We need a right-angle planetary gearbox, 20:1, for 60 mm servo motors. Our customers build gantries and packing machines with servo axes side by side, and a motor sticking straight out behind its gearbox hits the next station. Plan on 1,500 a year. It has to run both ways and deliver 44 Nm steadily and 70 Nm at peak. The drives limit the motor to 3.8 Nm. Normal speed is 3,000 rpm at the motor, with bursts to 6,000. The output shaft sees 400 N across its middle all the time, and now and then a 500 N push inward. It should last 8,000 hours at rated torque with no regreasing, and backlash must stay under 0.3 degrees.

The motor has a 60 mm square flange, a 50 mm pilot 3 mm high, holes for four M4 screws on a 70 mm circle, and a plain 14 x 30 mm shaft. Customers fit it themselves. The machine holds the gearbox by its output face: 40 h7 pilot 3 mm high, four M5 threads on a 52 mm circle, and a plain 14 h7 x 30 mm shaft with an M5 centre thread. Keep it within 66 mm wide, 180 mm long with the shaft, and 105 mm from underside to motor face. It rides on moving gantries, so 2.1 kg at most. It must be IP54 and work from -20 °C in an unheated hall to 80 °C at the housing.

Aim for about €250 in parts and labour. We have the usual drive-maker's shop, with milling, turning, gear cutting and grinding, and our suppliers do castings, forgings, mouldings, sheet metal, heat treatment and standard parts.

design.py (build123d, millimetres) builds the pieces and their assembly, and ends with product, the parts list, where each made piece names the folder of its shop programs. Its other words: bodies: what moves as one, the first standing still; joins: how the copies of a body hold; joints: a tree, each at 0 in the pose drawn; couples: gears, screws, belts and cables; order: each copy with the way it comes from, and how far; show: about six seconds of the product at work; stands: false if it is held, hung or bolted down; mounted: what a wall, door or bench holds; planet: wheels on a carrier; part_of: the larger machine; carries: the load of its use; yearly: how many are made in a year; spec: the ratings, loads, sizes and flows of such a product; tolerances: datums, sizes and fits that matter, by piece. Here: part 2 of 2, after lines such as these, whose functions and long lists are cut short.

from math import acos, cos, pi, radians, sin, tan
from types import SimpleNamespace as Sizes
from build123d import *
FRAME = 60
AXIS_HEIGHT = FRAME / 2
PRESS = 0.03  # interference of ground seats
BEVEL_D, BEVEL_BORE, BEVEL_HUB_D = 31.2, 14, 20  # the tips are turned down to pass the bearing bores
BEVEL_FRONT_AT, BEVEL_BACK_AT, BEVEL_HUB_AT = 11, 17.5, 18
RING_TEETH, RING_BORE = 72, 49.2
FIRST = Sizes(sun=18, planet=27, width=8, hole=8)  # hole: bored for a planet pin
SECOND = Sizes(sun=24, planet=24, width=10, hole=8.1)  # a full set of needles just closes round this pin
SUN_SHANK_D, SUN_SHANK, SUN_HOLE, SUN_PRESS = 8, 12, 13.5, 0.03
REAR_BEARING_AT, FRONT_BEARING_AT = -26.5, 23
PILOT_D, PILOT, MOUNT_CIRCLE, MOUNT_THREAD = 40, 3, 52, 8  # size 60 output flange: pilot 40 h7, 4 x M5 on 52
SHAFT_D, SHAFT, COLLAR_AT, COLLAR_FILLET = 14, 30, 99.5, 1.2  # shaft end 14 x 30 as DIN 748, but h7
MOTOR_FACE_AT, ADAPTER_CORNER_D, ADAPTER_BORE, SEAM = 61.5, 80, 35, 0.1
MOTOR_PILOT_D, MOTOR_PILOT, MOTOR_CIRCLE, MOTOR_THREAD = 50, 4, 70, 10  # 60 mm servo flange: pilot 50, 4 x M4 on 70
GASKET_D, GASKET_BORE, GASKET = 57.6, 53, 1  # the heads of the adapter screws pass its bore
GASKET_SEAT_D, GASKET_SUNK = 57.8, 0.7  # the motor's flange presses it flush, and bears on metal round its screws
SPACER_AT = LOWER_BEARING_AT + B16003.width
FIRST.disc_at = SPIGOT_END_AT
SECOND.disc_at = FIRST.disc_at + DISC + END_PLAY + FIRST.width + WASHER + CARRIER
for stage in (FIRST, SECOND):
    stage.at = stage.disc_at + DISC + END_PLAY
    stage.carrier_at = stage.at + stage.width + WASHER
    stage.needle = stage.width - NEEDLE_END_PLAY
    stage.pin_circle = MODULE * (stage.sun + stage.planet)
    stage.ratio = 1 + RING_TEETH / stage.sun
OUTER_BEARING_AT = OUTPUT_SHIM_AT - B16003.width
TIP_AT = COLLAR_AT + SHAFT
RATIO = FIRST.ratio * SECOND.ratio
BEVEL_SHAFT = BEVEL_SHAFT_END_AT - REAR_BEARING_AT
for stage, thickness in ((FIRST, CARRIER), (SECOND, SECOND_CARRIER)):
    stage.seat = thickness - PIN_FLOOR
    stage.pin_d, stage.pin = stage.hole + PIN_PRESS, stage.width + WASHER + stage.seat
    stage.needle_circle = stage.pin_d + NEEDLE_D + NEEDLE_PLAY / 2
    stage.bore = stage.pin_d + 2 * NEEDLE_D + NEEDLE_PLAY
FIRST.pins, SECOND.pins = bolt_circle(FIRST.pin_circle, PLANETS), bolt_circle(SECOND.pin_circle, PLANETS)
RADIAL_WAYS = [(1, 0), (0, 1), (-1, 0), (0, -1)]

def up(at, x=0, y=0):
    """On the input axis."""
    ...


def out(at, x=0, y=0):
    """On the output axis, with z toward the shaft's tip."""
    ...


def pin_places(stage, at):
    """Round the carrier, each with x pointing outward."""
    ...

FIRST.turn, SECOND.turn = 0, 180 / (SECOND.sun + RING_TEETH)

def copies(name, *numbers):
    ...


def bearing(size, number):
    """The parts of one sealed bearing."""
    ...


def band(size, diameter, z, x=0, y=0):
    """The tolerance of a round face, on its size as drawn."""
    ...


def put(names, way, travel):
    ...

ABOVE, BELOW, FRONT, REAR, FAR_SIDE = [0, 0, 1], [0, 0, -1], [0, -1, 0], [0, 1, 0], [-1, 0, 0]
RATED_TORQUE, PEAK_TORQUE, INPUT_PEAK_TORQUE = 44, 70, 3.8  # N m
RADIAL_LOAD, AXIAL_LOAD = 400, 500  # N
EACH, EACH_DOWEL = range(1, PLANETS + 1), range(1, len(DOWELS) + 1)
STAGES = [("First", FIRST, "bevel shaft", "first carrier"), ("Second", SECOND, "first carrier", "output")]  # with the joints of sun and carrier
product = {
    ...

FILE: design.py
    # The whole torque passes through these plain press fits, so they are held closer than usual
    "tolerances": {name: {"features": features} for name, features in {
        "Input hub": [band("js5", BEVEL_BORE + PRESS, (BEVEL_HUB_AT - BEVEL_FRONT_AT) / 2)],
        "Bevel gear": [band("H6", BEVEL_BORE, (BEVEL_FRONT_AT + BEVEL_HUB_AT) / 2)],
        "Bevel shaft": [band("js5", BEVEL_BORE + PRESS, (BEVEL_FRONT_AT + BEVEL_HUB_AT) / 2 - REAR_BEARING_AT),
                        band("H6", SUN_SHANK_D, BEVEL_SHAFT - SUN_SHANK / 2)],
        "First sun": [band("js5", SUN_SHANK_D + SUN_PRESS, -SUN_SHANK / 2)],
        **{f"{name} pin": [band("js5", s.pin_d, s.pin / 2)] for name, s, *_ in STAGES},
        **{name: [band("JS6", s.hole, s.seat / 2, x, y) for x, y in s.pins] for name, s in (("First carrier", FIRST), ("Output shaft", SECOND))},
    }.items()},
    # The gearbox is sold without a motor, so it has no drives, cables or boards. All its axes turn without end.
    "joints": [
        {"name": "input", "type": "hinge", "on": "housing", "moves": "input", "at": up(SPACER_AT).position, "axis": ABOVE},
        {"name": "bevel shaft", "type": "hinge", "on": "housing", "moves": "bevel shaft", "at": out(0).position, "axis": FRONT},
        {"name": "first carrier", "type": "hinge", "on": "housing", "moves": "first carrier", "at": out(FIRST.carrier_at).position, "axis": FRONT},
        {"name": "output", "type": "hinge", "on": "housing", "moves": "output", "at": out(OUTER_BEARING_AT).position, "axis": FRONT},
        *[{"name": f"{name.lower()} planet {n}", "type": "hinge", "on": carrier, "moves": f"{name.lower()} planet {n}", "at": place.position, "axis": FRONT}
          for name, s, _, carrier in STAGES for n, place in zip(EACH, pin_places(s, s.at + s.width / 2))],
    ],
    "couples": [
        {"follows": "bevel shaft", "drive": "input", "ratio": -1, "between": ["Bevel gear-2", "Bevel gear-1"]},
        *[{"follows": carrier, "drive": sun, "ratio": 1 / s.ratio, "between": [f"{name} planet-1", f"{name} sun-1"], "planet": True}
          for name, s, sun, carrier in STAGES],
        *[{"follows": f"{name.lower()} planet {n}", "drive": carrier, "ratio": -RING_TEETH / s.planet, "between": [f"{name} planet-{n}", "Ring gear-1"], "planet": True}
          for name, s, _, carrier in STAGES for n in EACH],
    ],
    "order": [
        {"group": "bevel shaft", "steps": [
            {"put": ["Bevel shaft-1"]},
            put(["Bevel gear-2"], FRONT, 40),
            put(["Gear spacer-1"], FRONT, 30),
            put(bearing(6201, 1), REAR, 15),
            put(bearing(6201, 2), FRONT, 25),
            put(["Shaft circlip 12-1"], FRONT, 15),
            put(["First sun-1"], FRONT, 20)]},
        {"group": "input", "steps": [
            {"put": ["Input hub-1"]},
            put(["Bevel gear-1"], BELOW, 15),
            put(bearing(16003, 2), ABOVE, 40),  # both bearings are pressed by their inner rings, with the hub's gear end on the anvil
            put(["Bearing spacer-1"], ABOVE, 30),
            put(bearing(16003, 3), ABOVE, 30),
            put(["Shaft circlip 17-1"], ABOVE, 20)]},
        {"group": "first carrier", "steps": [
            {"put": ["First carrier-1"]},
            put(copies("First pin", *EACH), REAR, 15),
            put(["Second sun-1"], FRONT, 15),
            put(["Carrier disc-1"], FRONT, 15)]},
        {"group": "output shaft", "steps": [
            {"put": ["Output shaft-1"]},
            put(["Thrust pin-1", *copies("Second pin", *EACH)], REAR, 15),  # the carrier's back lies on the anvil
            put(bearing(6903, 1), FRONT, 60),  # pressed by its inner ring
            put(["Bearing spacer-2"], FRONT, 50)]},
        # Each pack of needles is pushed from its sleeve into a planet; its plug stays in until the planet pin pushes it out
        *[{"group": f"second planet {n}", "steps": [{"put": [f"Second planet-{n}"]}, put([f"Second needle set-{n}"], REAR, 15)]} for n in EACH],
        {"group": "planetary section", "steps": [
            {"put": ["Output flange-1"]},
            put(copies("Flange dowel", *EACH_DOWEL), REAR, 25),
            put(["Ring gear-1"], REAR, 30),  # turned on the sliding spigot until it drops onto the dowels, then pressed home
            put(["@output shaft"], REAR, 100),
            put(bearing(16003, 1), FRONT, 50),  # pressed by its inner ring up to the spacer, with the carrier on a post
            put(["Output shim-1"], FRONT, 40),
            put(["Shaft circlip 17-2"], FRONT, 40),
            put(copies("Planet washer", 4, 5, 6), REAR, 40),
            *[put([f"@second planet {n}"], REAR, 40) for n in EACH],
            put(["@first carrier"], REAR, 40),
            put(copies("Planet washer", 1, 2, 3), REAR, 25),
            put(copies("First needle set", *EACH), REAR, 25),
            put(copies("First planet", *EACH), REAR, 25),
            put(["Thrust disc-1"], REAR, 15)]},
        {"put": ["Angle block-1"]},
        put(["Shaft shim-1"], FRONT, 80),
        put(["@bevel shaft"], FRONT, 80),
        put(["Shaft shim-2"], FRONT, 25),
        put(["Bore circlip 32-1"], FRONT, 25),
        put(["Input shim-1"], ABOVE, 30),
        put(["@input"], ABOVE, 40),
        put(["Input shim-2"], ABOVE, 30),
        put(["Bore circlip 35-1"], ABOVE, 30),
        put(["Clamp ring-1"], ABOVE, 15),
        put(["Clamp screw-1"], FAR_SIDE, 45),
        put(["@planetary section"], FRONT, 25),
        *[put([f"Ring screw-{n}"], [x, 0, z], 25) for n, (x, z) in enumerate(RADIAL_WAYS, 1)],
        put(["Motor adapter-1"], ABOVE, 20),
        put(copies("Adapter screw", 1, 2, 3, 4), ABOVE, 35),
        put(["Access plug-1"], FAR_SIDE, 15),
        put(["Motor gasket-1"], ABOVE, 15),
    ],
    "show": [{"move": {"input": 360 * RATIO / 2}, "seconds": 4, "steady": True}, {"move": {"input": 360 * RATIO / 4}, "seconds": 2}],
    "carries": [{"on": ["Output shaft-1"], "newtons": RADIAL_LOAD}],
    "stands": False,
    "mounted": ["Output flange-1"],
    "part_of": "servo axis",
    "spec": {
        "grams": 1900,
        "size": [FRAME, FRAME / 2 + TIP_AT, AXIS_HEIGHT + MOTOR_FACE_AT + GASKET - GASKET_SUNK],  # with the gasket not yet pressed
        "ip": 54,
        "mates": [["Output flange-1", f"PCD {MOUNT_CIRCLE}"], ["Motor adapter-1", f"PCD {MOTOR_CIRCLE}"], ["Output shaft-1", "M5"]],
        # No motor is part of it: "rated" is the torque limit of the user's drive, from the peak torque at 92 % efficiency
        "work": [{"drive": "input", "by": "motor", "out": "output", "travel": 360 / RATIO, "newtons": 1000 * torque, "rated": 1000 * INPUT_PEAK_TORQUE}
                 for torque in (RATED_TORQUE, PEAK_TORQUE)],
        "loads": [{"joint": "output", "newton_metres": PEAK_TORQUE},
                  {"on": "Output shaft-1", "newtons": RADIAL_LOAD, "way": BELOW, "at": out(TIP_AT - SHAFT / 2).position},
                  {"on": "Output shaft-1", "newtons": AXIAL_LOAD, "way": REAR, "at": out(TIP_AT).position}],
    },
}
